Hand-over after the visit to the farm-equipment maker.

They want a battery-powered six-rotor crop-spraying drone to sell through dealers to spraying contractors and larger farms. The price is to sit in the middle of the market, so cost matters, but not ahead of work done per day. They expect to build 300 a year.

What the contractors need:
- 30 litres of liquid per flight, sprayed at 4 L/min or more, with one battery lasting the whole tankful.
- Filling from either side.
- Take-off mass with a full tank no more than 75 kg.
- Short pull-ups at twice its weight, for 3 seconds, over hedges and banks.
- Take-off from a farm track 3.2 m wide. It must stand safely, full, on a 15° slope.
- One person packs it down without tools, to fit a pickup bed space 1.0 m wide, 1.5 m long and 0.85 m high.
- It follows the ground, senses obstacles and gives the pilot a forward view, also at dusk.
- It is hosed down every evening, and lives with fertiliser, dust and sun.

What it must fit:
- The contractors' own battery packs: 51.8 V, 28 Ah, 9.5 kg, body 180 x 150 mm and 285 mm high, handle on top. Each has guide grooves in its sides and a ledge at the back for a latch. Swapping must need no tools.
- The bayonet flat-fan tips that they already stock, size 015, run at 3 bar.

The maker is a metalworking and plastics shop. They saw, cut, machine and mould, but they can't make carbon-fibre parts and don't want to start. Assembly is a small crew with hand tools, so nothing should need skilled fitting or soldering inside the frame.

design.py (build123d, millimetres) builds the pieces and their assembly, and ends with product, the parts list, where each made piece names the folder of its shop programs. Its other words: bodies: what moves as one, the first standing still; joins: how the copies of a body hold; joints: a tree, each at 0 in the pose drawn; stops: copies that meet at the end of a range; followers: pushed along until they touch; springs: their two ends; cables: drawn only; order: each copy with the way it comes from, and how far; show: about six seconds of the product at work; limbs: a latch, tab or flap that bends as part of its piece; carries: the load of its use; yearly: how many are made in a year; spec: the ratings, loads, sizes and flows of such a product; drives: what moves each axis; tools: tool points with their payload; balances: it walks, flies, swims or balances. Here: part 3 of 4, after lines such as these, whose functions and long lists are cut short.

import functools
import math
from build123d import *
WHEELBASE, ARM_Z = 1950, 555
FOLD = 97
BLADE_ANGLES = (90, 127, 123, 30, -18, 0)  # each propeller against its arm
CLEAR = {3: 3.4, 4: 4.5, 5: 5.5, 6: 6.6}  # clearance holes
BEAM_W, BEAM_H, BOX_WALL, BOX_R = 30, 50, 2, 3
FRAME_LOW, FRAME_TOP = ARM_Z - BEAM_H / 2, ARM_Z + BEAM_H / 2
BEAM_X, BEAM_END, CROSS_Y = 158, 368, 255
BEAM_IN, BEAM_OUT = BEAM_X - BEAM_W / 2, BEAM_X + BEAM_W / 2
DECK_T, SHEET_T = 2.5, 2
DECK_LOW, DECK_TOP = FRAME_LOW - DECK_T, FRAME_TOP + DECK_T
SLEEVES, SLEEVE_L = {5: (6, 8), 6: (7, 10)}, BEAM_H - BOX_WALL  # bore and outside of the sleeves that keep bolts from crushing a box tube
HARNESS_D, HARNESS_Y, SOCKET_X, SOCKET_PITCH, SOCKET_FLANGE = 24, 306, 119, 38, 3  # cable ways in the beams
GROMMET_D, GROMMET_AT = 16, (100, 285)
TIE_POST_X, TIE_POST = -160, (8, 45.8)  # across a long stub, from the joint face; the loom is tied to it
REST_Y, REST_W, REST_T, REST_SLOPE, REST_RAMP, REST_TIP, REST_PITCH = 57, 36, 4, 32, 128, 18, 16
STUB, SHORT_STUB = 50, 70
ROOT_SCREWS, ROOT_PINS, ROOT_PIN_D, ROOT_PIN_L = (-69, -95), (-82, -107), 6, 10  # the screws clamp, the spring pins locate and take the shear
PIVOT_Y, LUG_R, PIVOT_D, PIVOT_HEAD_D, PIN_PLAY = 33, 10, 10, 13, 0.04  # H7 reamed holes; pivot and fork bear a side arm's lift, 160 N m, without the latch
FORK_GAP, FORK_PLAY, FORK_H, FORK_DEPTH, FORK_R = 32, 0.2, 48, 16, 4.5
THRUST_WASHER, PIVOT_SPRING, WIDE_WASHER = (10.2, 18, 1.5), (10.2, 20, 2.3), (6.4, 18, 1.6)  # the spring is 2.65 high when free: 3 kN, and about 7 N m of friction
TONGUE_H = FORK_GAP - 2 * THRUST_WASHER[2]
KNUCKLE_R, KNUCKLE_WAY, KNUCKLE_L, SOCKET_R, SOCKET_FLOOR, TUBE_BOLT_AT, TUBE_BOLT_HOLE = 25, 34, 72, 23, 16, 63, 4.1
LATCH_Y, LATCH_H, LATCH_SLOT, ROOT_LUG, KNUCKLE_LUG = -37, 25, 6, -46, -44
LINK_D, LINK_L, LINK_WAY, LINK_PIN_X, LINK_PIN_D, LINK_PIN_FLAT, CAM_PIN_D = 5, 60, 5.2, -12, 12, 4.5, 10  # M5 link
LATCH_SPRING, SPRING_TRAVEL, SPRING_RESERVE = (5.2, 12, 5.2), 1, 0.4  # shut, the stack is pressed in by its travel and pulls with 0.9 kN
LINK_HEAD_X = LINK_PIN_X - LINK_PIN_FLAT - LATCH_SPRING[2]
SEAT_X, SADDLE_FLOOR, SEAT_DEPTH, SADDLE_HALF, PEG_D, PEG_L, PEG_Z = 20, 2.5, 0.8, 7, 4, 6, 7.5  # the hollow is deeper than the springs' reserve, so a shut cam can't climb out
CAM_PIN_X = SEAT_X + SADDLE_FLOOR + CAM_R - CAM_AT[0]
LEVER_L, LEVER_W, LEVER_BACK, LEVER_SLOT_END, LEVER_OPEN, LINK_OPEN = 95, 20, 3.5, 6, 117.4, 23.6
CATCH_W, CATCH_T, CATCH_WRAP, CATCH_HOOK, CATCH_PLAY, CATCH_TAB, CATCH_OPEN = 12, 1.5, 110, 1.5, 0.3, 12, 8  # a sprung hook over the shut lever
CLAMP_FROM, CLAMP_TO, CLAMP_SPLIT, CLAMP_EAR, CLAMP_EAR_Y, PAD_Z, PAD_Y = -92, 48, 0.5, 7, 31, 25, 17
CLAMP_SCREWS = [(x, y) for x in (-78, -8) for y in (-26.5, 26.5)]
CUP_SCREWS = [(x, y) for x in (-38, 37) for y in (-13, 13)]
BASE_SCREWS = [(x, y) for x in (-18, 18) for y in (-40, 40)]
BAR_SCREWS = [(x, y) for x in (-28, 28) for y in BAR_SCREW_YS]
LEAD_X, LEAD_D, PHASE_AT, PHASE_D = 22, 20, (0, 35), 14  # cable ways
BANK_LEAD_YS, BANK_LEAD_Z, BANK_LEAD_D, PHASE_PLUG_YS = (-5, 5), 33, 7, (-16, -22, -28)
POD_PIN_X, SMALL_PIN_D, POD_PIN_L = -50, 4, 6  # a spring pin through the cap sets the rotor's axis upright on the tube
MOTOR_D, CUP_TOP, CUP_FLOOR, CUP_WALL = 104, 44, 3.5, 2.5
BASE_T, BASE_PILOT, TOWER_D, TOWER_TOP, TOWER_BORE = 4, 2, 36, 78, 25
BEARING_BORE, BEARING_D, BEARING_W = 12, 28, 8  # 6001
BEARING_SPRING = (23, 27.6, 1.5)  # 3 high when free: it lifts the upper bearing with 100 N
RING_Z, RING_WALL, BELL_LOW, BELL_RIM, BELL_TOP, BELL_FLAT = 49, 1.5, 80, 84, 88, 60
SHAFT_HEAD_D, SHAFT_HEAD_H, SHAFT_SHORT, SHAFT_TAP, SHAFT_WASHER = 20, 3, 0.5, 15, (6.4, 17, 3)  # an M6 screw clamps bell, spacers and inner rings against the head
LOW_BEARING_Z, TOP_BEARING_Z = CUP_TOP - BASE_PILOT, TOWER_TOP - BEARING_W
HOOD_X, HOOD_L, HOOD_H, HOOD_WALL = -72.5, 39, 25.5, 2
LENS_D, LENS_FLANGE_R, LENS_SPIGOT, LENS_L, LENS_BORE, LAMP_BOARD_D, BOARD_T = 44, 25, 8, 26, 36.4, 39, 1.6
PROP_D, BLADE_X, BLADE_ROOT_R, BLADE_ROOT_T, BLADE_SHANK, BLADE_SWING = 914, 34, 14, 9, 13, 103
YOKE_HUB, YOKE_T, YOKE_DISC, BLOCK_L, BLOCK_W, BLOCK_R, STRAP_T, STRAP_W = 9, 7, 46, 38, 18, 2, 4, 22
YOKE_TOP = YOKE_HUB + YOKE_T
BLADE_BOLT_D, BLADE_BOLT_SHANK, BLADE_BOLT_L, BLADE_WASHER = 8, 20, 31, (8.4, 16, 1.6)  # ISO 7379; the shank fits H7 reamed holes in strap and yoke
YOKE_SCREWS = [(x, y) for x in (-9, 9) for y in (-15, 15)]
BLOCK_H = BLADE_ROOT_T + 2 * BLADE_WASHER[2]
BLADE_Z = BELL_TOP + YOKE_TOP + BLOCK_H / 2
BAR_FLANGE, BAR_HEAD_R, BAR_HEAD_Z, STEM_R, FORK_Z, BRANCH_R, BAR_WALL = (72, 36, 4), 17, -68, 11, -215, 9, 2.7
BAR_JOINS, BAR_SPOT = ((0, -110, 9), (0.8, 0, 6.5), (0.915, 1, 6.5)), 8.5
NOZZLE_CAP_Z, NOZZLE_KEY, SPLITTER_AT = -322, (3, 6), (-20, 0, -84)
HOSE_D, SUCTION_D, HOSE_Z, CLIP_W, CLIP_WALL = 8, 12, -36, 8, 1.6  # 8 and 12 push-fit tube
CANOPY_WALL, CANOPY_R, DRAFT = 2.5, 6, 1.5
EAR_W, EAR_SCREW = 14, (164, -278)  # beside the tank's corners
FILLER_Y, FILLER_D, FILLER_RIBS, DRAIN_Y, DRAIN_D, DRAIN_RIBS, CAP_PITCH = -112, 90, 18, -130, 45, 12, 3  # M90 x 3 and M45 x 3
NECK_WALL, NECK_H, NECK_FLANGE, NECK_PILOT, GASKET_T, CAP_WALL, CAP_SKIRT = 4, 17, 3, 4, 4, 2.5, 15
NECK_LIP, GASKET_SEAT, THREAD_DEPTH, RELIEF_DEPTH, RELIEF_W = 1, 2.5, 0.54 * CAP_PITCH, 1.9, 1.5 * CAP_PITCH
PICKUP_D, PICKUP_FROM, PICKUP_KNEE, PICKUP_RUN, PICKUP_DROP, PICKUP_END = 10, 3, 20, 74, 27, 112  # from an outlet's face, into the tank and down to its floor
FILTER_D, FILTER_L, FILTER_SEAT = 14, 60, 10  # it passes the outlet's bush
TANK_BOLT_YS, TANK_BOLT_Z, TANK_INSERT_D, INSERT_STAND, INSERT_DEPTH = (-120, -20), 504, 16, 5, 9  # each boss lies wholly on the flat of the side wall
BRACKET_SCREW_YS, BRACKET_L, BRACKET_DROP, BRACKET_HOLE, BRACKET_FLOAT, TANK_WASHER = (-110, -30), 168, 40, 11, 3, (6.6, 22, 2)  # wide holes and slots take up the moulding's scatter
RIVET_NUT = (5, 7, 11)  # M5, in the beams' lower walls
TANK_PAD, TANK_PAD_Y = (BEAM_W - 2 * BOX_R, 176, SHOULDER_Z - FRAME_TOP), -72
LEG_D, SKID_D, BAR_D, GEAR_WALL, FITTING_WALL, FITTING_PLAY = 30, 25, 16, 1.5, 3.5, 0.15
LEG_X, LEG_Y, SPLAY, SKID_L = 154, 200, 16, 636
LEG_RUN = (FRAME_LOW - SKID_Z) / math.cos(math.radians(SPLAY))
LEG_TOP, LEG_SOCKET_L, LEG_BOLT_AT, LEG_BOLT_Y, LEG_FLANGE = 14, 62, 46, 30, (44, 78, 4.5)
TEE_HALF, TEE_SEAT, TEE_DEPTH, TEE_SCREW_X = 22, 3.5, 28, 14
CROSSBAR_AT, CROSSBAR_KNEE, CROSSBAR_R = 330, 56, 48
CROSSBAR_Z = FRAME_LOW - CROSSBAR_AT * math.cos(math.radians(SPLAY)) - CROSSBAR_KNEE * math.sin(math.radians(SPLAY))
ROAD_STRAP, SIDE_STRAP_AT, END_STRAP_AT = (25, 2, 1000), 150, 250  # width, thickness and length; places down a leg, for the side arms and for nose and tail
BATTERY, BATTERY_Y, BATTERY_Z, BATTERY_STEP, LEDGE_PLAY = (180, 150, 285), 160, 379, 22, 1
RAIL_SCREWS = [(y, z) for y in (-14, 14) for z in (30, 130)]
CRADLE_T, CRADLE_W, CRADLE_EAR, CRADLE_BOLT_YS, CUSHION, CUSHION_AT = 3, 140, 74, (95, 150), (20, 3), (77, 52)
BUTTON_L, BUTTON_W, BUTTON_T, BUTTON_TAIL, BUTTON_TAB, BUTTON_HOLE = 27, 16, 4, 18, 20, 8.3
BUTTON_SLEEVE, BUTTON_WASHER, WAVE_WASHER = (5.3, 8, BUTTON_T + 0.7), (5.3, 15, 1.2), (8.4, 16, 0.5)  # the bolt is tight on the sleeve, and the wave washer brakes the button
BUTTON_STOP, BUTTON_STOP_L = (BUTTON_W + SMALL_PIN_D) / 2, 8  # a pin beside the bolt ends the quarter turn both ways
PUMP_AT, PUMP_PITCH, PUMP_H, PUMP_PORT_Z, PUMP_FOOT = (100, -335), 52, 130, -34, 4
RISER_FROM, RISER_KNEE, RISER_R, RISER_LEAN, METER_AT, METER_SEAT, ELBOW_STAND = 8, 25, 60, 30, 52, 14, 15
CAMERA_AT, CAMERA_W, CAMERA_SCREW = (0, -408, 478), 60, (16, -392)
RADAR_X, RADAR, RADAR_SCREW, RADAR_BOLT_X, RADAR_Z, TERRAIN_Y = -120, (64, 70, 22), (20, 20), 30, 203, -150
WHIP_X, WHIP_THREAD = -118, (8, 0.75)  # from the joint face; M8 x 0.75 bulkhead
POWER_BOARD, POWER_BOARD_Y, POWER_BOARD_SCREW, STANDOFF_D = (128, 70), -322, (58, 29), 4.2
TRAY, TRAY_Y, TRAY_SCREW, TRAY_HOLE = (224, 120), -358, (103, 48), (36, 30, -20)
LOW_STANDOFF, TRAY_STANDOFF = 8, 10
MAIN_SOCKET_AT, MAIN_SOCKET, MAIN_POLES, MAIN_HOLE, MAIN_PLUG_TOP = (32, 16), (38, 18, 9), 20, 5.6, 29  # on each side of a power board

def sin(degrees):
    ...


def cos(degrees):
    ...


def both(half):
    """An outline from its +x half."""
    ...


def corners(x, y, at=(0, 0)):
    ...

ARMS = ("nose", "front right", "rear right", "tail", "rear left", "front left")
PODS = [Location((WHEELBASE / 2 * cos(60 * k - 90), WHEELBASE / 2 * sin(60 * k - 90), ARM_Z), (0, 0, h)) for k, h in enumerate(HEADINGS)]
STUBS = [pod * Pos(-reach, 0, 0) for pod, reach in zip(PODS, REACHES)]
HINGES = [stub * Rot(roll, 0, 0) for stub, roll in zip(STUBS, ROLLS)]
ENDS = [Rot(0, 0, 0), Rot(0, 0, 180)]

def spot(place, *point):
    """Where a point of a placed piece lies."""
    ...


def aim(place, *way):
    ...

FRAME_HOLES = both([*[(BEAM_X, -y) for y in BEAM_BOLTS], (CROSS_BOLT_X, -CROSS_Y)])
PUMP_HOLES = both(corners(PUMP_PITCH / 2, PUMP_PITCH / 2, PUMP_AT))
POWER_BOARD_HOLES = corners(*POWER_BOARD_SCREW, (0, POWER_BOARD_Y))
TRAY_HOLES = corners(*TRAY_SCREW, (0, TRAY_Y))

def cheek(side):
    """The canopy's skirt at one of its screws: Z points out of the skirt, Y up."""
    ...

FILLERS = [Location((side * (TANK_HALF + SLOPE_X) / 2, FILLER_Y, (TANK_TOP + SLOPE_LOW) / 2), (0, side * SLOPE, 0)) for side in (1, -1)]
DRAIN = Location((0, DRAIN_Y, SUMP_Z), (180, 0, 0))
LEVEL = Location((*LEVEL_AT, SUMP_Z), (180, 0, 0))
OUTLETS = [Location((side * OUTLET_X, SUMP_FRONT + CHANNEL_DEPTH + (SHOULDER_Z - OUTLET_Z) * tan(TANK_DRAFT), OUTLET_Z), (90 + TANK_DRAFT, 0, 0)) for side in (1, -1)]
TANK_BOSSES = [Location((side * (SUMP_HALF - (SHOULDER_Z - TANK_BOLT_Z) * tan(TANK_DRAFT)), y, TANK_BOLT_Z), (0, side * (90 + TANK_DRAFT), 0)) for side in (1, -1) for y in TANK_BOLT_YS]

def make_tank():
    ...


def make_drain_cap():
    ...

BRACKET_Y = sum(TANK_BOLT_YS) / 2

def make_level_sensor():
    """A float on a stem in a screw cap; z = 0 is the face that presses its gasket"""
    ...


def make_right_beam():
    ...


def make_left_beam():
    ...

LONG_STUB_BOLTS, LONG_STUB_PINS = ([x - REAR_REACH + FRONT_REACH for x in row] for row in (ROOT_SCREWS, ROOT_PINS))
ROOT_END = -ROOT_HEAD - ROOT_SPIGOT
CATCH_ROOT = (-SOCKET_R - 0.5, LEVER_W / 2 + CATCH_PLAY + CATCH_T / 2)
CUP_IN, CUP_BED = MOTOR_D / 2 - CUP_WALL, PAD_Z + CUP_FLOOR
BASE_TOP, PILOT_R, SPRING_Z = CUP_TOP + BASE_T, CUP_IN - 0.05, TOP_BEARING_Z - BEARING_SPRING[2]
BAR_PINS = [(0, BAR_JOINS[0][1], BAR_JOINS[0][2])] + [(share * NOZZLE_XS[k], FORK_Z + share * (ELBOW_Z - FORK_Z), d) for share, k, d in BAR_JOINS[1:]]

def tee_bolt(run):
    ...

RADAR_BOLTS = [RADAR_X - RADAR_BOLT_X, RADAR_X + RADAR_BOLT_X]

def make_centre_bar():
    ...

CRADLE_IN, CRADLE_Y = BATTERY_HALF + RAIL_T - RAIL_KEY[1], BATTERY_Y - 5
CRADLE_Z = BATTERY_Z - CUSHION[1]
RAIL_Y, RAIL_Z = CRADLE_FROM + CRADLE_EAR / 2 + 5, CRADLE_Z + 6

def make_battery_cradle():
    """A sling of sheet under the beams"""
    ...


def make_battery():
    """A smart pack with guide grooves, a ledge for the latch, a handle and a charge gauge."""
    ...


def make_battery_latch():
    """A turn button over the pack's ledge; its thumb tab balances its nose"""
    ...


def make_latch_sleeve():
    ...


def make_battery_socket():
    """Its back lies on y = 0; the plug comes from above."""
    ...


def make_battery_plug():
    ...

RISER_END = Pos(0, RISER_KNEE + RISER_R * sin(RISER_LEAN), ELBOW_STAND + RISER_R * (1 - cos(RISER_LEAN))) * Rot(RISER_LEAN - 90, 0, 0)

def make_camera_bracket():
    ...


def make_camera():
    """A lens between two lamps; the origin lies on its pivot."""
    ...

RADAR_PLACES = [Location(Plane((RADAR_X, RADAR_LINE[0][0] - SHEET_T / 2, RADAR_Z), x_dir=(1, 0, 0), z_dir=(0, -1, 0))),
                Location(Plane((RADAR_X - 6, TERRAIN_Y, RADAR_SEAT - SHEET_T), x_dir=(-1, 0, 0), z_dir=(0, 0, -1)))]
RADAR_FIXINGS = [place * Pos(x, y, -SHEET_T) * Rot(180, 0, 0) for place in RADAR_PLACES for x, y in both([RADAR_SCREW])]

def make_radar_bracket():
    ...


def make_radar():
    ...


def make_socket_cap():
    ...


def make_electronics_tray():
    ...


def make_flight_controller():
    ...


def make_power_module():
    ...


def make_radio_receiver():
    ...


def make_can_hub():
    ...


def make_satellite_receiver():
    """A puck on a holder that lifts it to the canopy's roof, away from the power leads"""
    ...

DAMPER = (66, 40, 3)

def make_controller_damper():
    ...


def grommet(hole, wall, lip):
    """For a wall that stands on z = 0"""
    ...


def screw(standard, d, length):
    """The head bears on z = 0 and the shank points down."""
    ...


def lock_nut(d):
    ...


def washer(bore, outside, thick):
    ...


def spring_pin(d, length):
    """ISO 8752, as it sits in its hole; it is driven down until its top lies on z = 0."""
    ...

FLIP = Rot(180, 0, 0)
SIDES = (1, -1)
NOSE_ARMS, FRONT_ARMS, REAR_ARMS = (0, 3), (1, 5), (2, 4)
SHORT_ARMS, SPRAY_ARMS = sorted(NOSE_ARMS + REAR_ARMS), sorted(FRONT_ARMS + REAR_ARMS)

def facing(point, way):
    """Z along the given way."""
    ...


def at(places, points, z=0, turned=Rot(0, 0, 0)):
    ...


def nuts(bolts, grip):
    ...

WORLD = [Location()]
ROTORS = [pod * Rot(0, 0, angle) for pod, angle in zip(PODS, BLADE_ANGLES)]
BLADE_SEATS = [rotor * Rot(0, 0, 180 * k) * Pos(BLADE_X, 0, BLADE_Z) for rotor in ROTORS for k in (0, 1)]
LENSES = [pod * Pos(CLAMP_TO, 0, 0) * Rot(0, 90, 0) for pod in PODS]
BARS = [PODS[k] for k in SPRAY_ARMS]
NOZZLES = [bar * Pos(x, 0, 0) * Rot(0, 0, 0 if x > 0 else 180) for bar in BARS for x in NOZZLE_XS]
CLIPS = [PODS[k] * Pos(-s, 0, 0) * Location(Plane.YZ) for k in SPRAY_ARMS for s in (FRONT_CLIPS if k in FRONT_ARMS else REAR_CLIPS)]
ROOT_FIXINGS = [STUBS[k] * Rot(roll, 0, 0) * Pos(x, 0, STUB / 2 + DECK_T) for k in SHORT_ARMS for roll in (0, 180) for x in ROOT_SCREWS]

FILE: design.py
STUB_FIXINGS = [STUBS[k] * Rot(roll, 0, 0) * Pos(x, 0, STUB / 2) for k in FRONT_ARMS for roll in (0, 180) for x in ROOT_SCREWS]
STUB_BOLTS = at([STUBS[k] for k in FRONT_ARMS], [(x, 0) for x in LONG_STUB_BOLTS], STUB / 2 + DECK_T)
ROOT_DOWELS = [STUBS[k] * Rot(roll, 0, 0) * Pos(x, 0, STUB / 2 + DECK_T * (k in SHORT_ARMS)) for k in range(6) for roll in (0, 180) for x in ROOT_PINS]
STUB_DOWELS = at([STUBS[k] for k in FRONT_ARMS], [(x, 0) for x in LONG_STUB_PINS], STUB / 2 + DECK_T)
TIE_FIXINGS = [STUBS[k] * facing((TIE_POST_X, side * STUB / 2, 0), (0, side, 0)) for k in FRONT_ARMS for side in SIDES]
TUBE_BOLTS = [h * Rot(roll, 0, 0) * Pos(TUBE_BOLT_AT, 0, SOCKET_R + CATCH_T) for h in HINGES for roll in (0, 180)]
OUTBOARD = Location(Plane.YZ)  # Z along the arm
CATCHES = at(HINGES, [(TUBE_BOLT_AT, 0)], 0, OUTBOARD)
LEGS = [end * Location(Plane((LEG_X, y, FRAME_LOW), x_dir=(cos(SPLAY), 0, sin(SPLAY)), z_dir=(sin(SPLAY), 0, -cos(SPLAY)))) for end in ENDS for y in (-LEG_Y, LEG_Y)]
SKID_TEES = [leg * Location(Plane((0, 0, LEG_RUN), x_dir=(0, 1, 0), z_dir=(0, 0, -1))) for leg in LEGS]
CROSSBAR_TEES = [leg * Location(Plane((0, 0, CROSSBAR_AT), x_dir=(0, 0, 1), z_dir=(-1, 0, 0))) for leg in LEGS]
CENTRE_TEES = [end * Location(Plane((0, -LEG_Y, CROSSBAR_Z), x_dir=(1, 0, 0), z_dir=(0, 1, 0))) for end in ENDS]
SKIDS = [leg * Location(Plane((0, -LEG_Y, LEG_RUN), x_dir=(0, 0, 1), z_dir=(0, 1, 0))) for leg in LEGS[::2]]
STRAP_LEGS = ((0, END_STRAP_AT), (2, END_STRAP_AT), (1, SIDE_STRAP_AT), (2, SIDE_STRAP_AT))  # the lower strap of a leg goes on first
ROAD_STRAPS = [LEGS[k] * Pos(0, 0, z) for k, z in STRAP_LEGS]
SOCKET_GRIP = LEG_D + 2 * FITTING_WALL + 1.4 * (LEG_SOCKET_L - LEG_BOLT_AT + CLEAR[4] / 2) / (LEG_SOCKET_L + 10)
LEG_GRIP, SKID_GRIP, BAR_GRIP = (d + 2 * FITTING_WALL for d in (LEG_D, SKID_D, BAR_D))
SOCKET_BOLTS = [leg * facing((SOCKET_GRIP / 2 + 0.02, 0, LEG_BOLT_AT), (1, 0, 0)) for leg in LEGS]
LEG_TEE_BOLTS = [tee * facing((0, LEG_GRIP / 2, tee_bolt(SKID_D)), (0, 1, 0)) for tee in SKID_TEES] + [tee * facing((TEE_SCREW_X, LEG_GRIP / 2, 0), (0, 1, 0)) for tee in CROSSBAR_TEES]
SKID_BOLTS = [tee * facing((TEE_SCREW_X, SKID_GRIP / 2, 0), (0, 1, 0)) for tee in SKID_TEES]
BAR_BOLTS = [tee * facing((0, BAR_GRIP / 2, tee_bolt(LEG_D)), (0, 1, 0)) for tee in CROSSBAR_TEES]
BAR_BOLTS += [tee * facing((x, -BAR_GRIP / 2, z), (0, -1, 0)) for tee in CENTRE_TEES for x, z in ((0, tee_bolt(BAR_D)), (TEE_SCREW_X, 0))]
RADAR_BAR_BOLTS = at(WORLD, [(x, -LEG_Y) for x in RADAR_BOLTS], CROSSBAR_Z + BAR_D / 2)
DECK_BOLTS = at(ENDS, FRAME_HOLES, DECK_TOP) + [Pos(0, -CROSS_Y, DECK_TOP)]
LEG_FLANGE_BOLTS = at(ENDS, [(BEAM_X, y + j * LEG_BOLT_Y) for y in (-LEG_Y, LEG_Y) for j in (-1, 1)], FRAME_TOP)
CRADLE_BOLTS = at(WORLD, both([(BEAM_X, y) for y in CRADLE_BOLT_YS]), FRAME_TOP)
REST_BOLTS = at(WORLD, both([(BEAM_X, REST_Y + j * REST_PITCH / 2) for j in (-1, 1)]), FRAME_TOP + REST_T)
WASHER_T = 1
BUTTON_SEAT = Pos(0, CROSS_Y, DECK_TOP)
BUTTON_BOLT = BUTTON_SEAT * Pos(0, 0, BUTTON_SLEEVE[2] + BUTTON_WASHER[2])
FRAME_BOLTS = DECK_BOLTS + LEG_FLANGE_BOLTS + CRADLE_BOLTS + REST_BOLTS
FRAME_WASHERS = nuts(LEG_FLANGE_BOLTS, BEAM_H + LEG_FLANGE[2]) + nuts(CRADLE_BOLTS, BEAM_H + CRADLE_T) + nuts(REST_BOLTS, BEAM_H + REST_T)
FRAME_NUTS = nuts(DECK_BOLTS, DECK_TOP - DECK_LOW) + at(FRAME_WASHERS, [(0, 0)], WASHER_T) + [Pos(0, CROSS_Y, DECK_LOW) * FLIP]
LOW_CLINCHES = [end * cheek(side) * Pos(0, 0, -CANOPY_WALL - DECK_T) * FLIP for end in ENDS for side in SIDES] + at(WORLD, PUMP_HOLES + both([CAMERA_SCREW]), FRAME_LOW)
TOP_CLINCHES = at(ENDS, both([EAR_SCREW]), FRAME_TOP, FLIP)
HARNESS_WAYS = [facing((side * BEAM_IN, y, ARM_Z), (side, 0, 0)) for side in SIDES for y in (-HARNESS_Y, HARNESS_Y)] + [facing((-SOCKET_X, CROSS_Y + BEAM_W / 2, ARM_Z), (0, -1, 0))]
RAILS = [Pos(side * CRADLE_IN, RAIL_Y, RAIL_Z) * Rot(0, 0, 90 - 90 * side) for side in SIDES]
RAIL_FIXINGS = [rail * facing((CRADLE_T, y, z), (1, 0, 0)) for rail in RAILS for y, z in RAIL_SCREWS]
POWER_SOCKET = ENDS[1] * Pos(SOCKET_X, BEAM_W / 2 - CROSS_Y, ARM_Z)
SOCKET_FIXINGS = [POWER_SOCKET * Pos(0, SOCKET_FLANGE, j * SOCKET_PITCH / 2) * Rot(-90, 0, 0) for j in (-1, 1)]
PUMPS = [Pos(side * PUMP_AT[0], PUMP_AT[1], DECK_LOW) * Rot(0, 0, 90 - 90 * side) for side in SIDES]
METERS = [outlet * RISER_END * Pos(0, 0, METER_AT) for outlet in OUTLETS]
MAIN_TEES = [Pos(side * (BEAM_OUT + 14), PUMP_AT[1], DECK_LOW + PUMP_PORT_Z) * Rot(0, -90 * side, 0) * Rot(0, 0, 90) for side in SIDES]
PUMP_TUBE_L = BEAM_OUT + 14 - PUMP_AT[0] - 30 - HOSE_D / 2 - 2
SPLITTERS = [bar * Pos(*SPLITTER_AT) * Rot(0, 0, 90) for bar in BARS]
CAMERA_FIXINGS = at(WORLD, both([CAMERA_SCREW]), DECK_LOW - SHEET_T, FLIP) + [Pos(*CAMERA_AT) * facing((side * (CAMERA_W / 2 + SHEET_T), 0, 0), (side, 0, 0)) for side in SIDES]
CANOPY_FIXINGS = [end * place for end in ENDS for place in (*at(WORLD, both([EAR_SCREW]), DECK_TOP + CANOPY_WALL), cheek(1), cheek(-1))]
TANK_WASHERS = at(TANK_BOSSES, [(0, 0)], INSERT_STAND + SHEET_T)
TANK_FIXINGS = at(TANK_WASHERS, [(0, 0)], TANK_WASHER[2])
RIVET_NUTS = [Pos(side * BEAM_X, y, FRAME_LOW) for side in SIDES for y in BRACKET_SCREW_YS]
BRACKET_WASHERS = nuts(RIVET_NUTS, SHEET_T)
BOARD_Z, TRAY_Z = DECK_LOW + LOW_STANDOFF, FRAME_TOP + TRAY_STANDOFF
POWER_BOARDS = [end * Pos(0, POWER_BOARD_Y, BOARD_Z) for end in ENDS]
MAIN_SOCKETS = [board * Pos(side * MAIN_SOCKET_AT[0], MAIN_SOCKET_AT[1], BOARD_T) * Rot(0, 0, 90 - 90 * side) for side in SIDES for board in POWER_BOARDS[::side]]  # the last is spare
TRAY_TOP = TRAY_Z + SHEET_T
CONTROLLER, POWER_MODULE, RECEIVER = Pos(0, -324, TRAY_TOP + DAMPER[2]), Pos(-68, -324, TRAY_TOP), Pos(68, -324, TRAY_TOP)
CAN_HUB, SATELLITE = Pos(-58, -398, TRAY_TOP) * Rot(0, 0, 180), Pos(56, -384, TRAY_TOP)
GASKET_Z = NECK_H - 0.15 * GASKET_T  # the neck's rim squeezes the gasket by 15%
CAP_SEAT = Pos(0, 0, GASKET_Z + GASKET_T)

if __name__ == "__main__":
    makers = {name[5:]: functools.cache(f) for name, f in list(globals().items()) if name.startswith("make_")}

    def copies(piece, places):
        return [place * (makers[piece]() if isinstance(piece, str) else piece) for place in places]

    assembly = Compound(children=[
        *copies("lower_deck", at(ENDS, [(0, 0)], DECK_LOW)),  # Lower deck
        *copies("upper_deck", at(ENDS, [(0, 0)], FRAME_TOP)),  # Upper deck
        Pos(BEAM_X, 0, ARM_Z) * make_right_beam(),  # Right beam-1
        Pos(-BEAM_X, 0, ARM_Z) * make_left_beam(),  # Left beam-1
        *copies("crossbeam", at(ENDS, [(0, -CROSS_Y)], ARM_Z)),  # Crossbeam
        *copies("frame_sleeve", [Pos(bolt.position.X, bolt.position.Y, FRAME_TOP - SLEEVE_L) for bolt in [*FRAME_BOLTS, BUTTON_BOLT]]),  # Frame sleeve
        *copies(grommet(HARNESS_D, BOX_WALL, 2), HARNESS_WAYS),  # Harness grommet
        *copies(screw("ISO4762", 5, 65), FRAME_BOLTS),  # Frame bolt
        BUTTON_BOLT * screw("ISO4762", 5, 70),  # Latch bolt-1
        *copies(washer(5.3, 10, WASHER_T), FRAME_WASHERS),  # Frame washer
        *copies(lock_nut(5), FRAME_NUTS),  # Frame nut
        *copies("clinch_nut", LOW_CLINCHES + TOP_CLINCHES),  # Clinch nut
        *copies("arm_rest", [Pos(0, REST_Y, 0) * end for end in ENDS]),  # Arm rest
        *copies("canopy", ENDS),  # Canopy
        *copies(screw("ISO7380", 4, 8), CANOPY_FIXINGS),  # Canopy screw
        *copies("short_stub", [STUBS[k] for k in SHORT_ARMS]),  # Short stub
        *copies("long_stub", [STUBS[k] for k in FRONT_ARMS]),  # Long stub
        *copies(washer(4, *TIE_POST), at(TIE_FIXINGS[::2], [(0, 0)], -(STUB + TIE_POST[1]) / 2)),  # Tie post
        *copies(screw("ISO7380", 4, 10), TIE_FIXINGS),  # Tie screw
        *copies("stub_sleeve", at(STUB_BOLTS, [(0, 0)], -DECK_T - SLEEVE_L)),  # Stub sleeve
        *copies(screw("ISO7380", 6, 65), STUB_BOLTS),  # Stub bolt
        *copies(lock_nut(6), nuts(STUB_BOLTS, DECK_TOP - DECK_LOW)),  # Stub nut
        *copies("hinge_root", HINGES),  # Hinge root
        *copies(screw("ISO7380", 6, 12), ROOT_FIXINGS),  # Root screw
        *copies(screw("ISO7380", 6, 10), STUB_FIXINGS),  # Stub screw
        *copies(spring_pin(ROOT_PIN_D, ROOT_PIN_L), ROOT_DOWELS),  # Root pin
        *copies(spring_pin(ROOT_PIN_D, STUB + 2 * DECK_T), STUB_DOWELS),  # Stub pin
        *copies("loom_seal", at(HINGES, [(ROOT_END, 0)], 0, OUTBOARD)),  # Loom seal
        *copies("hinge_pivot", at(HINGES, [(0, PIVOT_Y)], -FORK_GAP / 2)),  # Hinge pivot
        *copies("pivot_spring", at(HINGES, [(0, PIVOT_Y)], FORK_H / 2 + PIVOT_SPRING[2], FLIP)),  # Pivot spring
        *copies(washer(*WIDE_WASHER), at(HINGES, [(0, PIVOT_Y)], FORK_H / 2 + PIVOT_SPRING[2])),  # Pivot washer
        *copies(screw("ISO7380", 6, 12), at(HINGES, [(0, PIVOT_Y)], FORK_H / 2 + PIVOT_SPRING[2] + WIDE_WASHER[2])),  # Pivot screw
        *copies(washer(*THRUST_WASHER), [h * Pos(0, PIVOT_Y, z) for h in HINGES for z in (-FORK_GAP / 2, TONGUE_H / 2)]),  # Hinge spacer
        *copies("latch_pin", at(HINGES, [(LINK_PIN_X, LATCH_Y)])),  # Latch pin
        *copies("cam_pin", at(HINGES, [(CAM_PIN_X, LATCH_Y)])),  # Cam pin
        *copies(screw("ISO4762", LINK_D, LINK_L), at(HINGES, [(LINK_HEAD_X, LATCH_Y)], 0, Rot(0, -90, 0))),  # Latch link
        *copies("latch_spring", at(HINGES, [(LINK_HEAD_X, LATCH_Y)], 0, OUTBOARD)),  # Latch spring
        *copies("cam_saddle", at(HINGES, [(SEAT_X, LATCH_Y)], 0, OUTBOARD)),  # Cam saddle
        *copies("latch_catch", CATCHES),  # Latch catch
        *copies("latch_lever", at(HINGES, [(CAM_PIN_X, LATCH_Y)])),  # Latch lever
        *copies("hinge_knuckle", HINGES),  # Hinge knuckle
        *copies("nose_tube", [HINGES[k] for k in NOSE_ARMS]),  # Nose tube
        *copies("front_tube", [HINGES[k] for k in FRONT_ARMS]),  # Front tube
        *copies("rear_tube", [HINGES[k] for k in REAR_ARMS]),  # Rear tube
        *copies(screw("ISO7380", 4, 6), TUBE_BOLTS),  # Tube bolt
        *copies("motor_saddle", PODS),  # Motor saddle
        *copies("motor_cap", [pod * FLIP for pod in PODS]),  # Motor cap

        *copies(screw("ISO4762", 4, 14), at(PODS, CLAMP_SCREWS, -CLAMP_EAR, FLIP)),  # Clamp screw
        *copies(spring_pin(SMALL_PIN_D, POD_PIN_L), at(PODS, [(POD_PIN_X, 0)], 0.5 - PAD_Z, FLIP)),  # Pod pin
        *copies("driver_cup", PODS),  # Driver cup
        *copies(screw("ISO7380", 4, 10), at(PODS, CUP_SCREWS, CUP_BED)),  # Cup screw
        *copies("motor_driver", PODS),  # Motor driver
        *copies("capacitor_bank", PODS),  # Capacitor bank
        *copies("pod_hood", at(PODS, [(HOOD_X, 0)], PAD_Z)),  # Pod hood
        *copies(screw("ISO7380", 3, 30), at(PODS, [(HOOD_X, 0)], PAD_Z + HOOD_H)),  # Hood screw
        *copies("lamp_lens", LENSES),  # Lamp lens
        *copies("lamp_board", at(LENSES, [(0, 0)], -LENS_SPIGOT - BOARD_T)),  # Lamp board
        *copies("motor_base", PODS),  # Motor base
        *copies(screw("ISO4762", 4, 22), at(PODS, BASE_SCREWS, PAD_Z, FLIP)),  # Base screw
        *copies(grommet(PHASE_D, BASE_TOP - LOW_BEARING_Z, 1.5), at(PODS, [PHASE_AT], LOW_BEARING_Z)),  # Phase grommet
        *copies(washer(4, BANK_LEAD_D, 4), [pod * facing((-MOTOR_D / 2, y, BANK_LEAD_Z), (1, 0, 0)) for pod in PODS for y in BANK_LEAD_YS]),  # Lead bush
        *copies("stator", PODS),  # Stator
        *copies(washer(17.2, BEARING_D, BEARING_W), [pod * Pos(0, 0, z) for pod in PODS for z in (LOW_BEARING_Z, TOP_BEARING_Z)]),  # Bearing outer ring
        *copies(washer(BEARING_BORE, 17.1, BEARING_W), [pod * Pos(0, 0, z) for pod in PODS for z in (LOW_BEARING_Z, TOP_BEARING_Z)]),  # Bearing inner ring
        *copies("motor_shaft", ROTORS),  # Motor shaft
        *copies(washer(*BEARING_SPRING), at(PODS, [(0, 0)], SPRING_Z)),  # Bearing spring
        *copies("bearing_spacer", at(ROTORS, [(0, 0)], LOW_BEARING_Z + BEARING_W)),  # Bearing spacer
        *copies(washer(*SHAFT_WASHER), at(ROTORS, [(0, 0)], LOW_BEARING_Z, FLIP)),  # Shaft washer
        *copies(screw("ISO7380", 6, 16), at(ROTORS, [(0, 0)], LOW_BEARING_Z - SHAFT_WASHER[2], FLIP)),  # Shaft screw
        *copies("rotor_spacer", at(ROTORS, [(0, 0)], TOWER_TOP)),  # Rotor spacer
        *copies("motor_bell", ROTORS),  # Motor bell
        *copies("magnet_ring", ROTORS),  # Magnet ring
        *copies("propeller_yoke", at(ROTORS, [(0, 0)], BELL_TOP)),  # Propeller yoke
        *copies(screw("ISO4762", 4, 22), at(ROTORS, YOKE_SCREWS, BELL_TOP + YOKE_TOP)),  # Yoke screw
        *copies(washer(*BLADE_WASHER), [seat * Pos(0, 0, z) for seat in BLADE_SEATS for z in (-BLOCK_H / 2, BLADE_ROOT_T / 2)]),  # Blade washer
        *copies("blade_ccw", [seat for k, seat in enumerate(BLADE_SEATS) if k // 2 % 2 == 0]),  # Blade CCW
        *copies("blade_cw", [seat for k, seat in enumerate(BLADE_SEATS) if k // 2 % 2]),  # Blade CW
        *copies("propeller_strap", at(ROTORS, [(0, 0)], BLADE_Z + BLOCK_H / 2)),  # Propeller strap
        *copies("blade_bolt", at(BLADE_SEATS, [(0, 0)], BLOCK_H / 2 + STRAP_T)),  # Blade bolt
        *copies(lock_nut(6), nuts(BLADE_SEATS, BLOCK_H / 2 + YOKE_T)),  # Blade nut
        *copies("spray_bar_front", BARS),  # Spray bar front
        *copies("spray_bar_back", BARS),  # Spray bar back
        *copies(screw("TAPPING", 2.9, 16), [bar * facing((x, -BAR_SPOT, z), (0, -1, 0)) for bar in BARS for x, z, _ in BAR_PINS]),  # Bar joining screw
        *copies(screw("ISO4762", 4, 10), at(BARS, BAR_SCREWS, -PAD_Z - BAR_FLANGE[2], FLIP)),  # Bar screw
        *copies("nozzle_body", NOZZLES),  # Nozzle body
        *copies("nozzle_cap", NOZZLES),  # Nozzle cap
        *copies("hose_clip", CLIPS),  # Hose clip
        *copies(washer(6, HOSE_D, PUMP_TUBE_L), at(MAIN_TEES, [(0, 0)], HOSE_D / 2 + 2)),  # Pump tube
        *copies("hose_tee", SPLITTERS + MAIN_TEES),  # Hose tee
        make_tank(),  # Tank-1
        *copies("tank_pad", at(WORLD, both([(BEAM_X, TANK_PAD_Y)]), FRAME_TOP)),  # Tank pad
        *copies("tank_boss", TANK_BOSSES),  # Tank boss
        *copies(screw("ISO7380", 6, 16), TANK_FIXINGS),  # Tank bolt
        *copies(washer(*TANK_WASHER), TANK_WASHERS),  # Tank washer
        *copies("tank_bracket", [Pos(0, BRACKET_Y, 0) * end for end in ENDS]),  # Tank bracket
        *copies(washer(*RIVET_NUT), RIVET_NUTS),  # Rivet nut
        *copies(washer(5.3, 10, WASHER_T), BRACKET_WASHERS),  # Bracket washer
        *copies(screw("ISO7380", 5, 12), at(BRACKET_WASHERS, [(0, 0)], WASHER_T)),  # Bracket screw
        *copies("filler_neck", FILLERS),  # Filler neck
        *copies("filler_screen", FILLERS),  # Filler screen
        *copies("filler_gasket", at(FILLERS, [(0, 0)], GASKET_Z)),  # Filler gasket
        *copies("filler_cap", [filler * CAP_SEAT for filler in FILLERS]),  # Filler cap
        *copies("breather_valve", [filler * CAP_SEAT for filler in FILLERS]),  # Breather valve
        *copies("drain_neck", [DRAIN, LEVEL]),  # Drain neck
        *copies("outlet_bush", OUTLETS),  # Outlet bush
        *copies("pickup_tube", OUTLETS),  # Pickup tube
        *copies("outlet_filter", at(OUTLETS, [(0, -PICKUP_DROP)], FILTER_SEAT - PICKUP_END)),  # Outlet filter
        *copies("drain_gasket", at([DRAIN, LEVEL], [(0, 0)], GASKET_Z)),  # Drain gasket
        DRAIN * CAP_SEAT * make_drain_cap(),  # Drain cap-1
        *copies("tank_outlet", OUTLETS),  # Tank outlet
        LEVEL * CAP_SEAT * make_level_sensor(),  # Level sensor-1
        *copies("riser_hose", OUTLETS),  # Riser hose
        *copies("flow_meter", METERS),  # Flow meter
        *copies("pump_case", PUMPS),  # Pump case
        *copies("pump_rotor", PUMPS),  # Pump rotor
        *copies(screw("ISO4762", 4, 10), at(PUMPS, corners(PUMP_PITCH / 2, PUMP_PITCH / 2), -PUMP_FOOT, FLIP)),  # Pump screw
        *copies("leg_socket", LEGS),  # Leg socket
        *copies("leg", LEGS),  # Leg
        *copies("skid_tee", SKID_TEES),  # Skid tee
        *copies("skid", SKIDS),  # Skid
        *copies("skid_cap", [skid * turned * Pos(0, 0, SKID_L / 2) for skid in SKIDS for turned in (Rot(0, 0, 0), FLIP)]),  # Skid cap
        *copies("road_strap", ROAD_STRAPS),  # Road strap
        *copies("crossbar_tee", CROSSBAR_TEES),  # Crossbar tee
        *copies("crossbar", at(ENDS, [(0, -LEG_Y)], CROSSBAR_Z)),  # Crossbar
        *copies("centre_tee", CENTRE_TEES),  # Centre tee
        Location(Plane((0, 0, CROSSBAR_Z), x_dir=(1, 0, 0), z_dir=(0, 1, 0))) * make_centre_bar(),  # Centre bar-1
        *copies(screw("ISO7380", 4, 45), SOCKET_BOLTS + LEG_TEE_BOLTS),  # Leg bolt
        *copies(screw("ISO7380", 4, 40), SKID_BOLTS),  # Skid bolt
        *copies(screw("ISO7380", 4, 30), BAR_BOLTS),  # Crossbar bolt
        *copies(screw("ISO7380", 4, 25), RADAR_BAR_BOLTS),  # Radar bolt
        *copies(lock_nut(4), nuts(SOCKET_BOLTS, SOCKET_GRIP + 0.04) + nuts(LEG_TEE_BOLTS, LEG_GRIP) + nuts(SKID_BOLTS, SKID_GRIP) + nuts(BAR_BOLTS, BAR_GRIP) + nuts(RADAR_BAR_BOLTS, BAR_D + SHEET_T)),  # Gear nut
        make_radar_bracket(),  # Radar bracket-1
        RADAR_PLACES[0] * make_radar(),  # Obstacle radar-1
        RADAR_PLACES[1] * make_radar(),  # Terrain radar-1
        *copies(screw("ISO7380", 4, 8), RADAR_FIXINGS),  # Radar screw
        Pos(0, 0, DECK_LOW) * make_camera_bracket(),  # Camera bracket-1
        Pos(*CAMERA_AT) * make_camera(),  # Camera-1
        *copies("camera_lamp", [Pos(*CAMERA_AT) * facing((side * 33, -27, -3), (0, -1, 0)) for side in SIDES]),  # Camera lamp
        *copies(screw("ISO7380", 4, 8), CAMERA_FIXINGS),  # Camera screw
        *copies("whip_antenna", at([STUBS[k] for k in FRONT_ARMS], [(WHIP_X, 0)], -STUB / 2)),  # Whip antenna
        make_battery_cradle(),  # Battery cradle-1
        *copies("battery_rail", RAILS),  # Battery rail
        *copies(screw("ISO7380", 4, 12), RAIL_FIXINGS),  # Rail screw
        *copies("battery_cushion", at(WORLD, corners(*CUSHION_AT, (0, CRADLE_Y)), CRADLE_Z, FLIP)),  # Battery cushion
        Pos(0, BATTERY_Y, BATTERY_Z) * make_battery(),  # Battery-1
        BUTTON_SEAT * make_battery_latch(),  # Battery latch-1
        BUTTON_SEAT * make_latch_sleeve(),  # Latch sleeve-1
        BUTTON_SEAT * Pos(0, 0, BUTTON_SLEEVE[2]) * washer(*BUTTON_WASHER),  # Latch washer-1
        BUTTON_SEAT * Pos(BUTTON_STOP, BUTTON_STOP, BUTTON_T - 0.5) * spring_pin(SMALL_PIN_D, BUTTON_STOP_L),  # Stop pin-1
        BUTTON_SEAT * Pos(0, 0, BUTTON_T) * washer(*WAVE_WASHER),  # Wave washer-1
        POWER_SOCKET * make_battery_socket(),  # Battery socket-1
        POWER_SOCKET * make_battery_plug(),  # Battery plug-1
        *copies(screw("ISO7380", 4, 40), SOCKET_FIXINGS),  # Socket screw
        *copies(lock_nut(4), nuts(SOCKET_FIXINGS, SOCKET_FLANGE + BEAM_W)),  # Socket nut
        *copies(washer(3, STANDOFF_D, LOW_STANDOFF), at(ENDS, POWER_BOARD_HOLES, DECK_LOW)),  # Board standoff
        *copies("power_board", POWER_BOARDS),  # Power board
        *copies(screw("ISO7380", 3, 8), at(ENDS, POWER_BOARD_HOLES, BOARD_Z + BOARD_T)),  # Board screw
        *copies("main_socket", MAIN_SOCKETS),  # Main socket
        *copies("main_plug", MAIN_SOCKETS[:3]),  # Main plug
        MAIN_SOCKETS[3] * make_socket_cap(),  # Socket cap-1
        *copies(grommet(GROMMET_D, DECK_T, 2), at(ENDS[:1], both([(GROMMET_AT[0], -GROMMET_AT[1])]), DECK_LOW)),  # Grommet
        *copies("blind_grommet", at(ENDS[1:], both([(GROMMET_AT[0], -GROMMET_AT[1])]), DECK_LOW)),  # Blind grommet
        *copies(washer(3, STANDOFF_D, TRAY_STANDOFF), at(WORLD, TRAY_HOLES, FRAME_TOP)),  # Tray standoff
        Pos(0, TRAY_Y, TRAY_Z) * make_electronics_tray(),  # Electronics tray-1
        *copies(screw("ISO7380", 3, 8), at(WORLD, TRAY_HOLES, TRAY_TOP)),  # Tray screw
        CONTROLLER * Pos(0, 0, -DAMPER[2]) * make_controller_damper(),  # Controller damper-1
        CONTROLLER * make_flight_controller(),  # Flight controller-1
        POWER_MODULE * make_power_module(),  # Power module-1
        RECEIVER * make_radio_receiver(),  # Radio receiver-1
        CAN_HUB * make_can_hub(),  # CAN hub-1
        SATELLITE * make_satellite_receiver(),  # Satellite receiver-1
    ])


# ---- The product
def made(name, material, finish, **more):
    return {name: {"folder": name.lower().replace(" ", "_"), "material": material, "finish": finish, **more}}


def bought(name, what, finish=None, **more):
    return {name: {"bought": what, **({"finish": finish} if finish else {}), **more}}


def thread(male, d, pitch, start, end):
    return {"male": male, "d": d, "pitch": pitch, "from": list(start), "to": list(end)}


def named(piece, first, count=1):
    return [f"{piece}-{first + k + 1}" for k in range(count)]


def share(k, **counts):
    """The copies of arm k, for pieces of which each arm has so many."""
    return [name for piece, count in counts.items() for name in named(piece.replace("_", " "), k * count, count)]


BLACK, ANODISED, STEEL = "black plastic", "black anodised", "stainless steel"
AL, EXTRUDED, SHEET, NYLON, HARDENED = "aluminium 6061-T6", "aluminium 6063-T6", "aluminium 5052-H32", "PA6-GF30", "stainless steel 420"
PIECES = {}
for name in ("Lower deck", "Upper deck", "Arm rest", "Battery cradle", "Battery latch", "Radar bracket", "Camera bracket", "Electronics tray", "Propeller strap", "Tank bracket"):
    PIECES |= made(name, SHEET, ANODISED)
for name in ("Right beam", "Left beam", "Crossbeam", "Frame sleeve", "Stub sleeve", "Short stub", "Long stub", "Hinge root", "Hinge knuckle", "Latch lever", "Nose tube", "Front tube", "Rear tube",
             "Driver cup", "Motor base", "Motor bell", "Propeller yoke", "Leg", "Skid", "Centre bar"):
    PIECES |= made(name, AL, ANODISED)
for name in ("Motor saddle", "Motor cap"):
    PIECES |= made(name, EXTRUDED, ANODISED)
for name in ("Motor shaft", "Rotor spacer", "Bearing spacer", "Latch sleeve"):
    PIECES |= made(name, "stainless steel 303", STEEL)
for name in ("Hinge pivot", "Latch pin"):
    PIECES |= made(name, HARDENED, STEEL)
PIECES |= made("Cam pin", HARDENED, STEEL, threads=[thread(False, LINK_D, 0.8, (-CAM_PIN_D / 2, 0, 0), (CAM_PIN_D / 2, 0, 0))])
for name in ("Pod hood", "Spray bar front", "Spray bar back", "Leg socket", "Skid tee", "Crossbar tee", "Centre tee"):
    PIECES |= made(name, NYLON, BLACK)
for name, d, colour in (("Filler", FILLER_D, "white plastic"), ("Drain", DRAIN_D, "white plastic")):
    PIECES |= made(f"{name} neck", "HDPE", colour, threads=[thread(True, d, CAP_PITCH, (0, 0, NECK_H), (0, 0, NECK_FLANGE))])
    PIECES |= made(f"{name} cap", "PP", BLACK, threads=[thread(False, d, CAP_PITCH, (0, 0, -CAP_SKIRT), (0, 0, 0))])
    PIECES |= made(f"{name} gasket", "rubber EPDM", "black rubber")
# Screws in metal threads are set with medium thread locker, and the latch links have a nylon patch, so that they can be set again; the bearings are sealed, stainless and C3
for name, size in {
    "Latch bolt": "ISO4762 M5x70", "Frame washer": "ISO7089 M5", "Clinch nut": "CLINCH M4", "Stub screw": "ISO7380 M6x10", "Socket nut": "ISO10511 M4", "Radar bolt": "ISO7380 M4x25",
    "Frame bolt": "ISO4762 M5x65", "Frame nut": "ISO7040 M5", "Canopy screw": "ISO7380 M4x8", "Stub bolt": "ISO7380 M6x65", "Stub nut": "ISO7040 M6", "Root screw": "ISO7380 M6x12",
    "Pivot screw": "ISO7380 M6x12", "Latch link": f"ISO4762 M{LINK_D}x{LINK_L}", "Tube bolt": "ISO7380 M4x6", "Tie screw": "ISO7380 M4x10", "Clamp screw": "ISO4762 M4x14",
    "Cup screw": "ISO7380 M4x10", "Hood screw": "ISO7380 M3x30", "Base screw": "ISO4762 M4x22", "Bearing outer ring": "BEARING 6001", "Bearing inner ring": "BEARING 6001",
    "Shaft screw": "ISO7380 M6x16", "Yoke screw": "ISO4762 M4x22", "Blade washer": "NYLON M8", "Blade nut": "ISO7040 M6", "Bar joining screw": "TAPPING 2.9x16", "Bar screw": "ISO4762 M4x10",
    "Tank bolt": "ISO7380 M6x16", "Bracket screw": "ISO7380 M5x12", "Bracket washer": "ISO7089 M5",
    "Pump screw": "ISO4762 M4x10", "Leg bolt": "ISO7380 M4x45", "Skid bolt": "ISO7380 M4x40", "Crossbar bolt": "ISO7380 M4x30", "Gear nut": "ISO10511 M4",
    "Radar screw": "ISO7380 M4x8", "Camera screw": "ISO7380 M4x8", "Rail screw": "ISO7380 M4x12", "Wave washer": "DIN137 M8", "Socket screw": "ISO7380 M4x40",
    "Board standoff": f"STANDOFF M3x{LOW_STANDOFF}", "Board screw": "ISO7380 M3x8", "Tray standoff": f"STANDOFF M3x{TRAY_STANDOFF}", "Tray screw": "ISO7380 M3x8",
}.items():
    PIECES |= bought(name, size, STEEL if size.startswith(("ISO", "CLINCH", "TAPPING", "DIN")) else None)
MOTOR, PUMP = "frameless outrunner motor 9620, 36N40P, 100 rpm/V, 1700 W", "brushless pump motor 52 V 60 W with pulse-controlled driver and diaphragm head, 5 L/min"
NOZZLE, CAMERA, CONNECTOR = "anti-drip flat-fan nozzle 110-015 with bayonet cap", "FPV camera 12 V 6 W with two lamps", "anti-spark battery connector 60 V 300 A"
MAIN_CONNECTOR, SPRING_STEEL = "keyed two-pole connector with 8 mm contacts, 60 V 300 A", "stainless spring steel 301"
RADAR_THREADS = [thread(False, 4, 0.7, (x, y, 0), (x, y, 8)) for x, y in both([RADAR_SCREW])]
PIECES |= {
    **made("Canopy", "ASA", "#f2dc0c plastic"),
    **made("Tank", "HDPE", "#e4e8ee plastic"),
    **made("Tank pad", "rubber EPDM", "black rubber"),
    **made("Skid cap", "rubber EPDM", "black rubber"),
    **made("Crossbar", "aluminium 6061-T4", ANODISED),
    **made("Hose clip", "PA6", BLACK, flexible=True),
    **made("Latch catch", "PA6", BLACK, flexible=True),
    **made("Cam saddle", "acetal (POM)", BLACK),
    **made("Battery rail", "acetal (POM)", BLACK),
    **made("Lamp lens", "PC", "#4cf0a8 plastic"),
    **made("Lamp board", "FR4", "white plastic"),
    **made("Power board", "FR4", "green plastic"),
    **made("Controller damper", "foam", "grey foam"),
    # A blade pulls with 2.6 kN: in double shear, 160 MPa of bending in the plain shank. The lock nut sets the blade's friction
    **bought("Blade bolt", "shoulder screw ISO 7379 8 x 20, M6, class 12.9, zinc flake ISO 10683", "zinc flake steel", material="alloy steel 42CrMo4", grams=15, threads=[thread(True, 6, 1, (0, 0, -BLADE_BOLT_L), (0, 0, -BLADE_BOLT_SHANK - 2))]),
    **bought("Hinge spacer", "bronze thrust washer 10 x 18 x 1.5", "bronze", material="phosphor bronze", grams=2.3),
    **bought("Pivot spring", "two nested disc springs DIN 2093 A20, free height 2.65", STEEL, material=SPRING_STEEL, grams=4),
    **bought("Latch spring", "disc spring stack, four nested pairs 12 x 5.2 x 0.6, free length 6.2", STEEL, material=SPRING_STEEL, grams=3.5),
    **bought("Bearing spring", "wave spring washer for a 28 mm bearing seat, free height 3, 100 N at 1.5", STEEL, material=SPRING_STEEL, grams=0.6),
    **bought("Pivot washer", "washer ISO 7093 M6", STEEL, material="stainless steel 304", grams=2.8),
    **bought("Latch washer", "washer ISO 7093 M5", STEEL, material="stainless steel 304", grams=1.5),
    **bought("Shaft washer", "washer DIN 7349 M6", STEEL, material="stainless steel 304", grams=4.6),
    **bought("Tank washer", "washer DIN 440 M6", STEEL, material="stainless steel 304", grams=5.5),
    **bought("Root pin", f"spring pin ISO 8752 {ROOT_PIN_D} x {ROOT_PIN_L}", STEEL, material=SPRING_STEEL, grams=1.3),
    **bought("Stub pin", f"spring pin ISO 8752 {ROOT_PIN_D} x 55", STEEL, material=SPRING_STEEL, grams=7.5),
    **bought("Pod pin", f"spring pin ISO 8752 {SMALL_PIN_D} x {POD_PIN_L}", STEEL, material=SPRING_STEEL, grams=0.4),
    **bought("Stop pin", f"spring pin ISO 8752 {SMALL_PIN_D} x {BUTTON_STOP_L}", STEEL, material=SPRING_STEEL, grams=0.5),
    **bought("Rivet nut", "flush blind rivet nut M5", STEEL, material="stainless steel 304", grams=1.7, threads=[thread(False, 5, 0.8, (0, 0, 0), (0, 0, RIVET_NUT[2]))]),
    **bought("Tie post", "nylon spacer 8 mm, tapped M4", BLACK, material="PA6", grams=2, threads=[thread(False, 4, 0.7, (0, 0, 0), (0, 0, TIE_POST[1]))]),
    **bought("Loom seal", "sealing cable plug 11 x 30", "black rubber", material="rubber EPDM", grams=5),
    **bought("Main socket", MAIN_CONNECTOR + ", board socket", "#e0a020 plastic", grams=18),
    **bought("Main plug", MAIN_CONNECTOR + ", angled plug", "#e0a020 plastic", grams=28),
    **bought("Socket cap", "rubber cap for the two-pole connector", "black rubber", material="rubber EPDM", grams=4),
    **bought("Blind grommet", "blind grommet 16", "black rubber", material="rubber EPDM", grams=1.5),
    **bought("Outlet bush", "top-hat tank grommet 16 x 20", "light grey rubber", material="rubber EPDM", grams=2),
    **bought("Pickup tube", "nylon tube 10 x 8", "#d9d6c8 plastic", material="PA6", grams=4),
    **bought("Battery cushion", f"FOOT {CUSHION[0]}x{CUSHION[1]}"),
    **bought("Breather valve", "duckbill breather valve for an 8 mm hole, opens at 10 mbar", "black rubber", material="rubber EPDM", grams=1),
    **bought("Stator", MOTOR, "copper", material="steel", grams=470),
    **bought("Magnet ring", MOTOR, "blackened steel", material="steel", grams=195),
    **bought("Motor driver", "potted FOC motor driver 14S, 40 A continuous, 150 A peak, with 12 V lamp output", BLACK, grams=60),
    **bought("Capacitor bank", "driver capacitor bank 2 x 470 uF 80 V", "dark blue plastic", grams=10),
    **bought("Blade CCW", "folding propeller blade 36 x 19 inch with steel bush, CCW", "#77787f plastic", material=NYLON, grams=75.5),
    **bought("Blade CW", "folding propeller blade 36 x 19 inch with steel bush, CW", "#77787f plastic", material=NYLON, grams=75.5),
    **bought("Nozzle body", NOZZLE, BLACK, material="acetal (POM)", grams=28),
    **bought("Nozzle cap", NOZZLE, "#e8d414 plastic", material="acetal (POM)", grams=9),
    **bought("Hose tee", "push-fit tee 8 mm", BLACK, material="acetal (POM)", grams=8),
    **bought("Tank boss", "blind spin-weld boss with brass insert M6", "white plastic", material="HDPE", grams=9, threads=[thread(False, 6, 1, (0, 0, INSERT_STAND), (0, 0, -INSERT_DEPTH))]),
    **bought("Tank outlet", "push-in tank elbow for 12 and 10 mm tube", "light grey plastic", material="acetal (POM)", grams=10),
    **bought("Filler screen", "filler basket strainer 82 mm, 50 mesh", "white plastic", material="PP", grams=18),
    **bought("Outlet filter", "push-fit suction strainer 14 x 60, 50 mesh", "white plastic", material="PP", grams=6),
    **bought("Level sensor", "float level sensor 420 mm, 5 V, in a screw cap", "white plastic", material="PP", grams=55, threads=[thread(False, DRAIN_D, CAP_PITCH, (0, 0, -CAP_SKIRT), (0, 0, -GASKET_SEAT))]),
    **bought("Riser hose", "nylon tube 12 x 9", "#d9d6c8 plastic", material="PA6", grams=5),
    **bought("Flow meter", "turbine flow meter 12 mm, 5 V", BLACK, grams=35),
    **bought("Pump case", PUMP, BLACK, grams=300),
    **bought("Pump rotor", PUMP, "steel", grams=90),
    **bought("Obstacle radar", "24 GHz obstacle radar, CAN, 12 V 2 W", "dark grey plastic", grams=95, threads=RADAR_THREADS),
    **bought("Terrain radar", "24 GHz terrain radar, CAN, 12 V 2 W", BLACK, grams=95, threads=RADAR_THREADS),
    **bought("Camera", CAMERA, BLACK, grams=70, threads=[thread(False, 4, 0.7, (s * CAMERA_W / 2, 0, 0), (s * (CAMERA_W / 2 - 8), 0, 0)) for s in SIDES]),
    **bought("Camera lamp", CAMERA, "white plastic", grams=3),
    **bought("Whip antenna", "2.4 GHz whip antenna, M8 bulkhead", "black rubber", grams=12, threads=[thread(True, *WHIP_THREAD, (0, 0, 0), (0, 0, 5))]),
    **bought("Battery", "smart lithium-polymer battery 14S 51.8 V 28 Ah in a hard case, with protection board, 400 A fuse, thermistor and switch", "#202226 plastic", grams=9500),
    **bought("Battery socket", CONNECTOR, BLACK, grams=40),
    **bought("Battery plug", CONNECTOR, BLACK, grams=40),
    **bought("Grommet", "cable grommet 12 x 16", "black rubber", material="rubber EPDM", grams=1),
    **bought("Harness grommet", "cable grommet 20 x 24", "black rubber", material="rubber EPDM", grams=2),
    **bought("Phase grommet", "cable grommet 11 x 14", "black rubber", material="rubber EPDM", grams=1),
    **bought("Lead bush", "cable grommet 4 x 7, plain", "black rubber", material="rubber EPDM", grams=0.1),
    **bought("Pump tube", "nylon tube 8 x 6", "#d9d6c8 plastic", material="PA6", grams=1),
    **bought("Road strap", "hook-and-loop strap 25 x 1000 with a sewn loop", BLACK, material="PA6", grams=20),
    **bought("Flight controller", "agricultural flight controller with six motor and two pump outputs, 5 V 4 W", "dark grey paint", grams=90),
    **bought("Power module", "power module 14S to 12 V 5 A and 5 V 3 A, fused", BLACK, grams=45),
    **bought("Radio receiver", "2.4 GHz radio and video link, 12 V 4 W", BLACK, grams=50),
    **bought("CAN hub", "CAN hub 12 V", BLACK, grams=35),
    **bought("Satellite receiver", "GNSS receiver with compass and holder, 5 V 1 W", BLACK, grams=50),
}

BODIES, JOINS, JOINTS, STOPS, DRIVES, LIMBS, SPRINGS, FOLLOWERS = {"frame": []}, [], [], [], [], [], [], []
UP, DOWN = (0, 0, 1), (0, 0, -1)


def hinge(name, on, place, point, way=UP, **more):
    JOINTS.append({"name": name, "type": "hinge", "on": on, "moves": name, "at": spot(place, *point), "axis": aim(place, *way), **more})


def stop(joint, value, a, b):
    STOPS.append({"joint": joint, "at": value, "between": [a, b]})


def tube_of(k):
    piece, arms = next(pair for pair in (("Nose tube", NOSE_ARMS), ("Front tube", FRONT_ARMS), ("Rear tube", REAR_ARMS)) if k in pair[1])
    return named(piece, arms.index(k))[0]


def blades_of(k):
    return named("Blade CW" if k % 2 else "Blade CCW", k // 2 * 2, 2)


def stowed(k):
    """The propeller of arm k across its tube, with both blades laid inboard."""
    return {f"{ARMS[k]} rotor": 90 - BLADE_ANGLES[k], f"{ARMS[k]} blade 1": 90, f"{ARMS[k]} blade 2": -90}


NEIGHBOUR = {1: 2, 2: 1, 4: 5, 5: 4}

for k, arm in enumerate(ARMS):
    n, joint, fold, rotor, link, lever = k + 1, HINGES[k], f"{arm} arm", f"{arm} rotor", f"{arm} latch link", f"{arm} latch lever"
    root, knuckle, saddle, cam, pull, catch = f"Hinge root-{n}", f"Hinge knuckle-{n}", f"Cam saddle-{n}", f"Latch lever-{n}", f"{arm} latch pull", f"{arm} latch catch"
    BODIES[fold] = [tube_of(k), *share(k, Hinge_knuckle=1, Cam_saddle=1, Latch_catch=1, Tube_bolt=2, Motor_saddle=1, Motor_cap=1, Pod_pin=1, Clamp_screw=4, Driver_cup=1, Cup_screw=4, Motor_driver=1, Capacitor_bank=1,
                                       Pod_hood=1, Hood_screw=1, Lamp_lens=1, Lamp_board=1, Motor_base=1, Base_screw=4, Phase_grommet=1, Lead_bush=2, Stator=1, Bearing_outer_ring=2, Bearing_spring=1)]
    BODIES[rotor] = share(k, Magnet_ring=1, Motor_bell=1, Motor_shaft=1, Shaft_washer=1, Shaft_screw=1, Rotor_spacer=1, Bearing_spacer=1, Bearing_inner_ring=2,
                          Propeller_yoke=1, Yoke_screw=4, Blade_washer=4, Propeller_strap=1, Blade_bolt=2, Blade_nut=2)
    BODIES[link], BODIES[pull], BODIES[lever] = share(k, Latch_pin=1, Latch_spring=1), share(k, Latch_link=1, Cam_pin=1), [cam]
    JOINS += [[tube_of(k), knuckle, "glue"], [f"Motor cap-{n}", tube_of(k), "clamp"], [f"Motor saddle-{n}", tube_of(k), "clamp"], [f"Lamp lens-{n}", f"Motor saddle-{n}", "glue"],
              [f"Lamp board-{n}", f"Lamp lens-{n}", "glue"], [f"Motor driver-{n}", f"Driver cup-{n}", "glue"], [f"Capacitor bank-{n}", f"Motor saddle-{n}", "glue"],
              [f"Stator-{n}", f"Motor base-{n}", "glue"], [f"Magnet ring-{n}", f"Motor bell-{n}", "glue"], [f"Motor shaft-{n}", f"Motor bell-{n}", "press"],
              [saddle, knuckle, "press"], [f"Pod pin-{n}", f"Motor cap-{n}", "press"], [f"Loom seal-{n}", root, "press"], [f"Bearing outer ring-{2 * k + 1}", f"Motor base-{n}", "press"]]
    JOINS += [[ring, f"Motor shaft-{n}", "press"] for ring in share(k, Bearing_inner_ring=2)] + [[pin, root, "press"] for pin in share(k, Root_pin=4)]
    JOINS += [[bush, f"Driver cup-{n}", "glue"] for bush in share(k, Lead_bush=2)]
    if k in SPRAY_ARMS:
        b = SPRAY_ARMS.index(k)
        BODIES[fold] += share(b, Spray_bar_front=1, Spray_bar_back=1, Bar_joining_screw=3, Bar_screw=4, Nozzle_body=2, Nozzle_cap=2, Hose_clip=2, Hose_tee=1)
        JOINS += [[clip, tube_of(k), "clamp"] for clip in share(b, Hose_clip=2)]
    unlatched = {catch: CATCH_OPEN, lever: LEVER_OPEN, link: LINK_OPEN}
    LIMBS.append({"name": catch, "of": f"Latch catch-{n}", "box": [[-60, LEVER_W / 2 - CATCH_HOOK - 0.2, -CATCH_W], [CATCH_ROOT[0], LEVER_W, CATCH_W]],
                  "at": spot(CATCHES[k], *CATCH_ROOT, 0), "axis": aim(CATCHES[k], *DOWN), "range": [0, CATCH_OPEN]})
    hinge(lever, pull, joint, (CAM_PIN_X, LATCH_Y, 0), DOWN, range=[0, LEVER_OPEN], after={catch: CATCH_OPEN}, holds_by=[cam, f"Latch catch-{n}"])
    hinge(link, "frame", joint, (LINK_PIN_X, LATCH_Y, 0), DOWN, range=[0, LINK_OPEN], after={catch: CATCH_OPEN, lever: LEVER_OPEN}, holds_by=[cam, saddle])
    hinge(pull, link, joint, (LINK_PIN_X, LATCH_Y, 0), (1, 0, 0), type="slide", range=[-SPRING_TRAVEL, SPRING_RESERVE])
    FOLLOWERS.append({"joint": pull, "between": [cam, saddle], "toward": -1})
    SPRINGS.append({"copy": f"Latch spring-{n}", "from": [pull, spot(joint, LINK_HEAD_X, LATCH_Y, 0)], "to": [link, spot(joint, LINK_PIN_X - LINK_PIN_FLAT, LATCH_Y, 0)]})
    # The latch holds an open arm; the pivot's sprung thrust washers hold a folded one, and let nose and tail down slowly
    hinge(fold, "frame", joint, (0, PIVOT_Y, 0), range=[0, FOLD], after={**stowed(k), **(stowed(NEIGHBOUR[k]) if k in NEIGHBOUR else {}), **unlatched}, holds_by=[knuckle, f"Hinge spacer-{2 * n}"])
    hinge(rotor, fold, PODS[k], (0, 0, BELL_TOP))
    for value in (0, FOLD):
        stop(fold, value, knuckle, root)
    stop(lever, 0, cam, f"Latch catch-{n}")
    stop(lever, LEVER_OPEN, cam, f"Latch link-{n}")
    stop(link, 0, f"Latch link-{n}", knuckle)
    stop(link, LINK_OPEN, f"Latch link-{n}", root)
    for j, name in enumerate(blades_of(k)):
        BODIES[f"{arm} blade {j + 1}"] = [name]
        hinge(f"{arm} blade {j + 1}", rotor, BLADE_SEATS[2 * k + j], (0, 0, 0), range=[-BLADE_SWING, BLADE_SWING], holds_by=[f"Blade washer-{4 * k + 2 * j + 2}", name])
        for value in (-BLADE_SWING, BLADE_SWING):
            stop(f"{arm} blade {j + 1}", value, name, f"Propeller yoke-{n}")
    # Direct drive: 1700 W at 2940 rpm, and 274 N of thrust at 3973 rpm
    DRIVES.append({"joint": rotor, "by": [f"Stator-{n}", f"Magnet ring-{n}"], "rated": 5.5, "peak": 11.3, "speed": 3973 * 6, "brake": False})
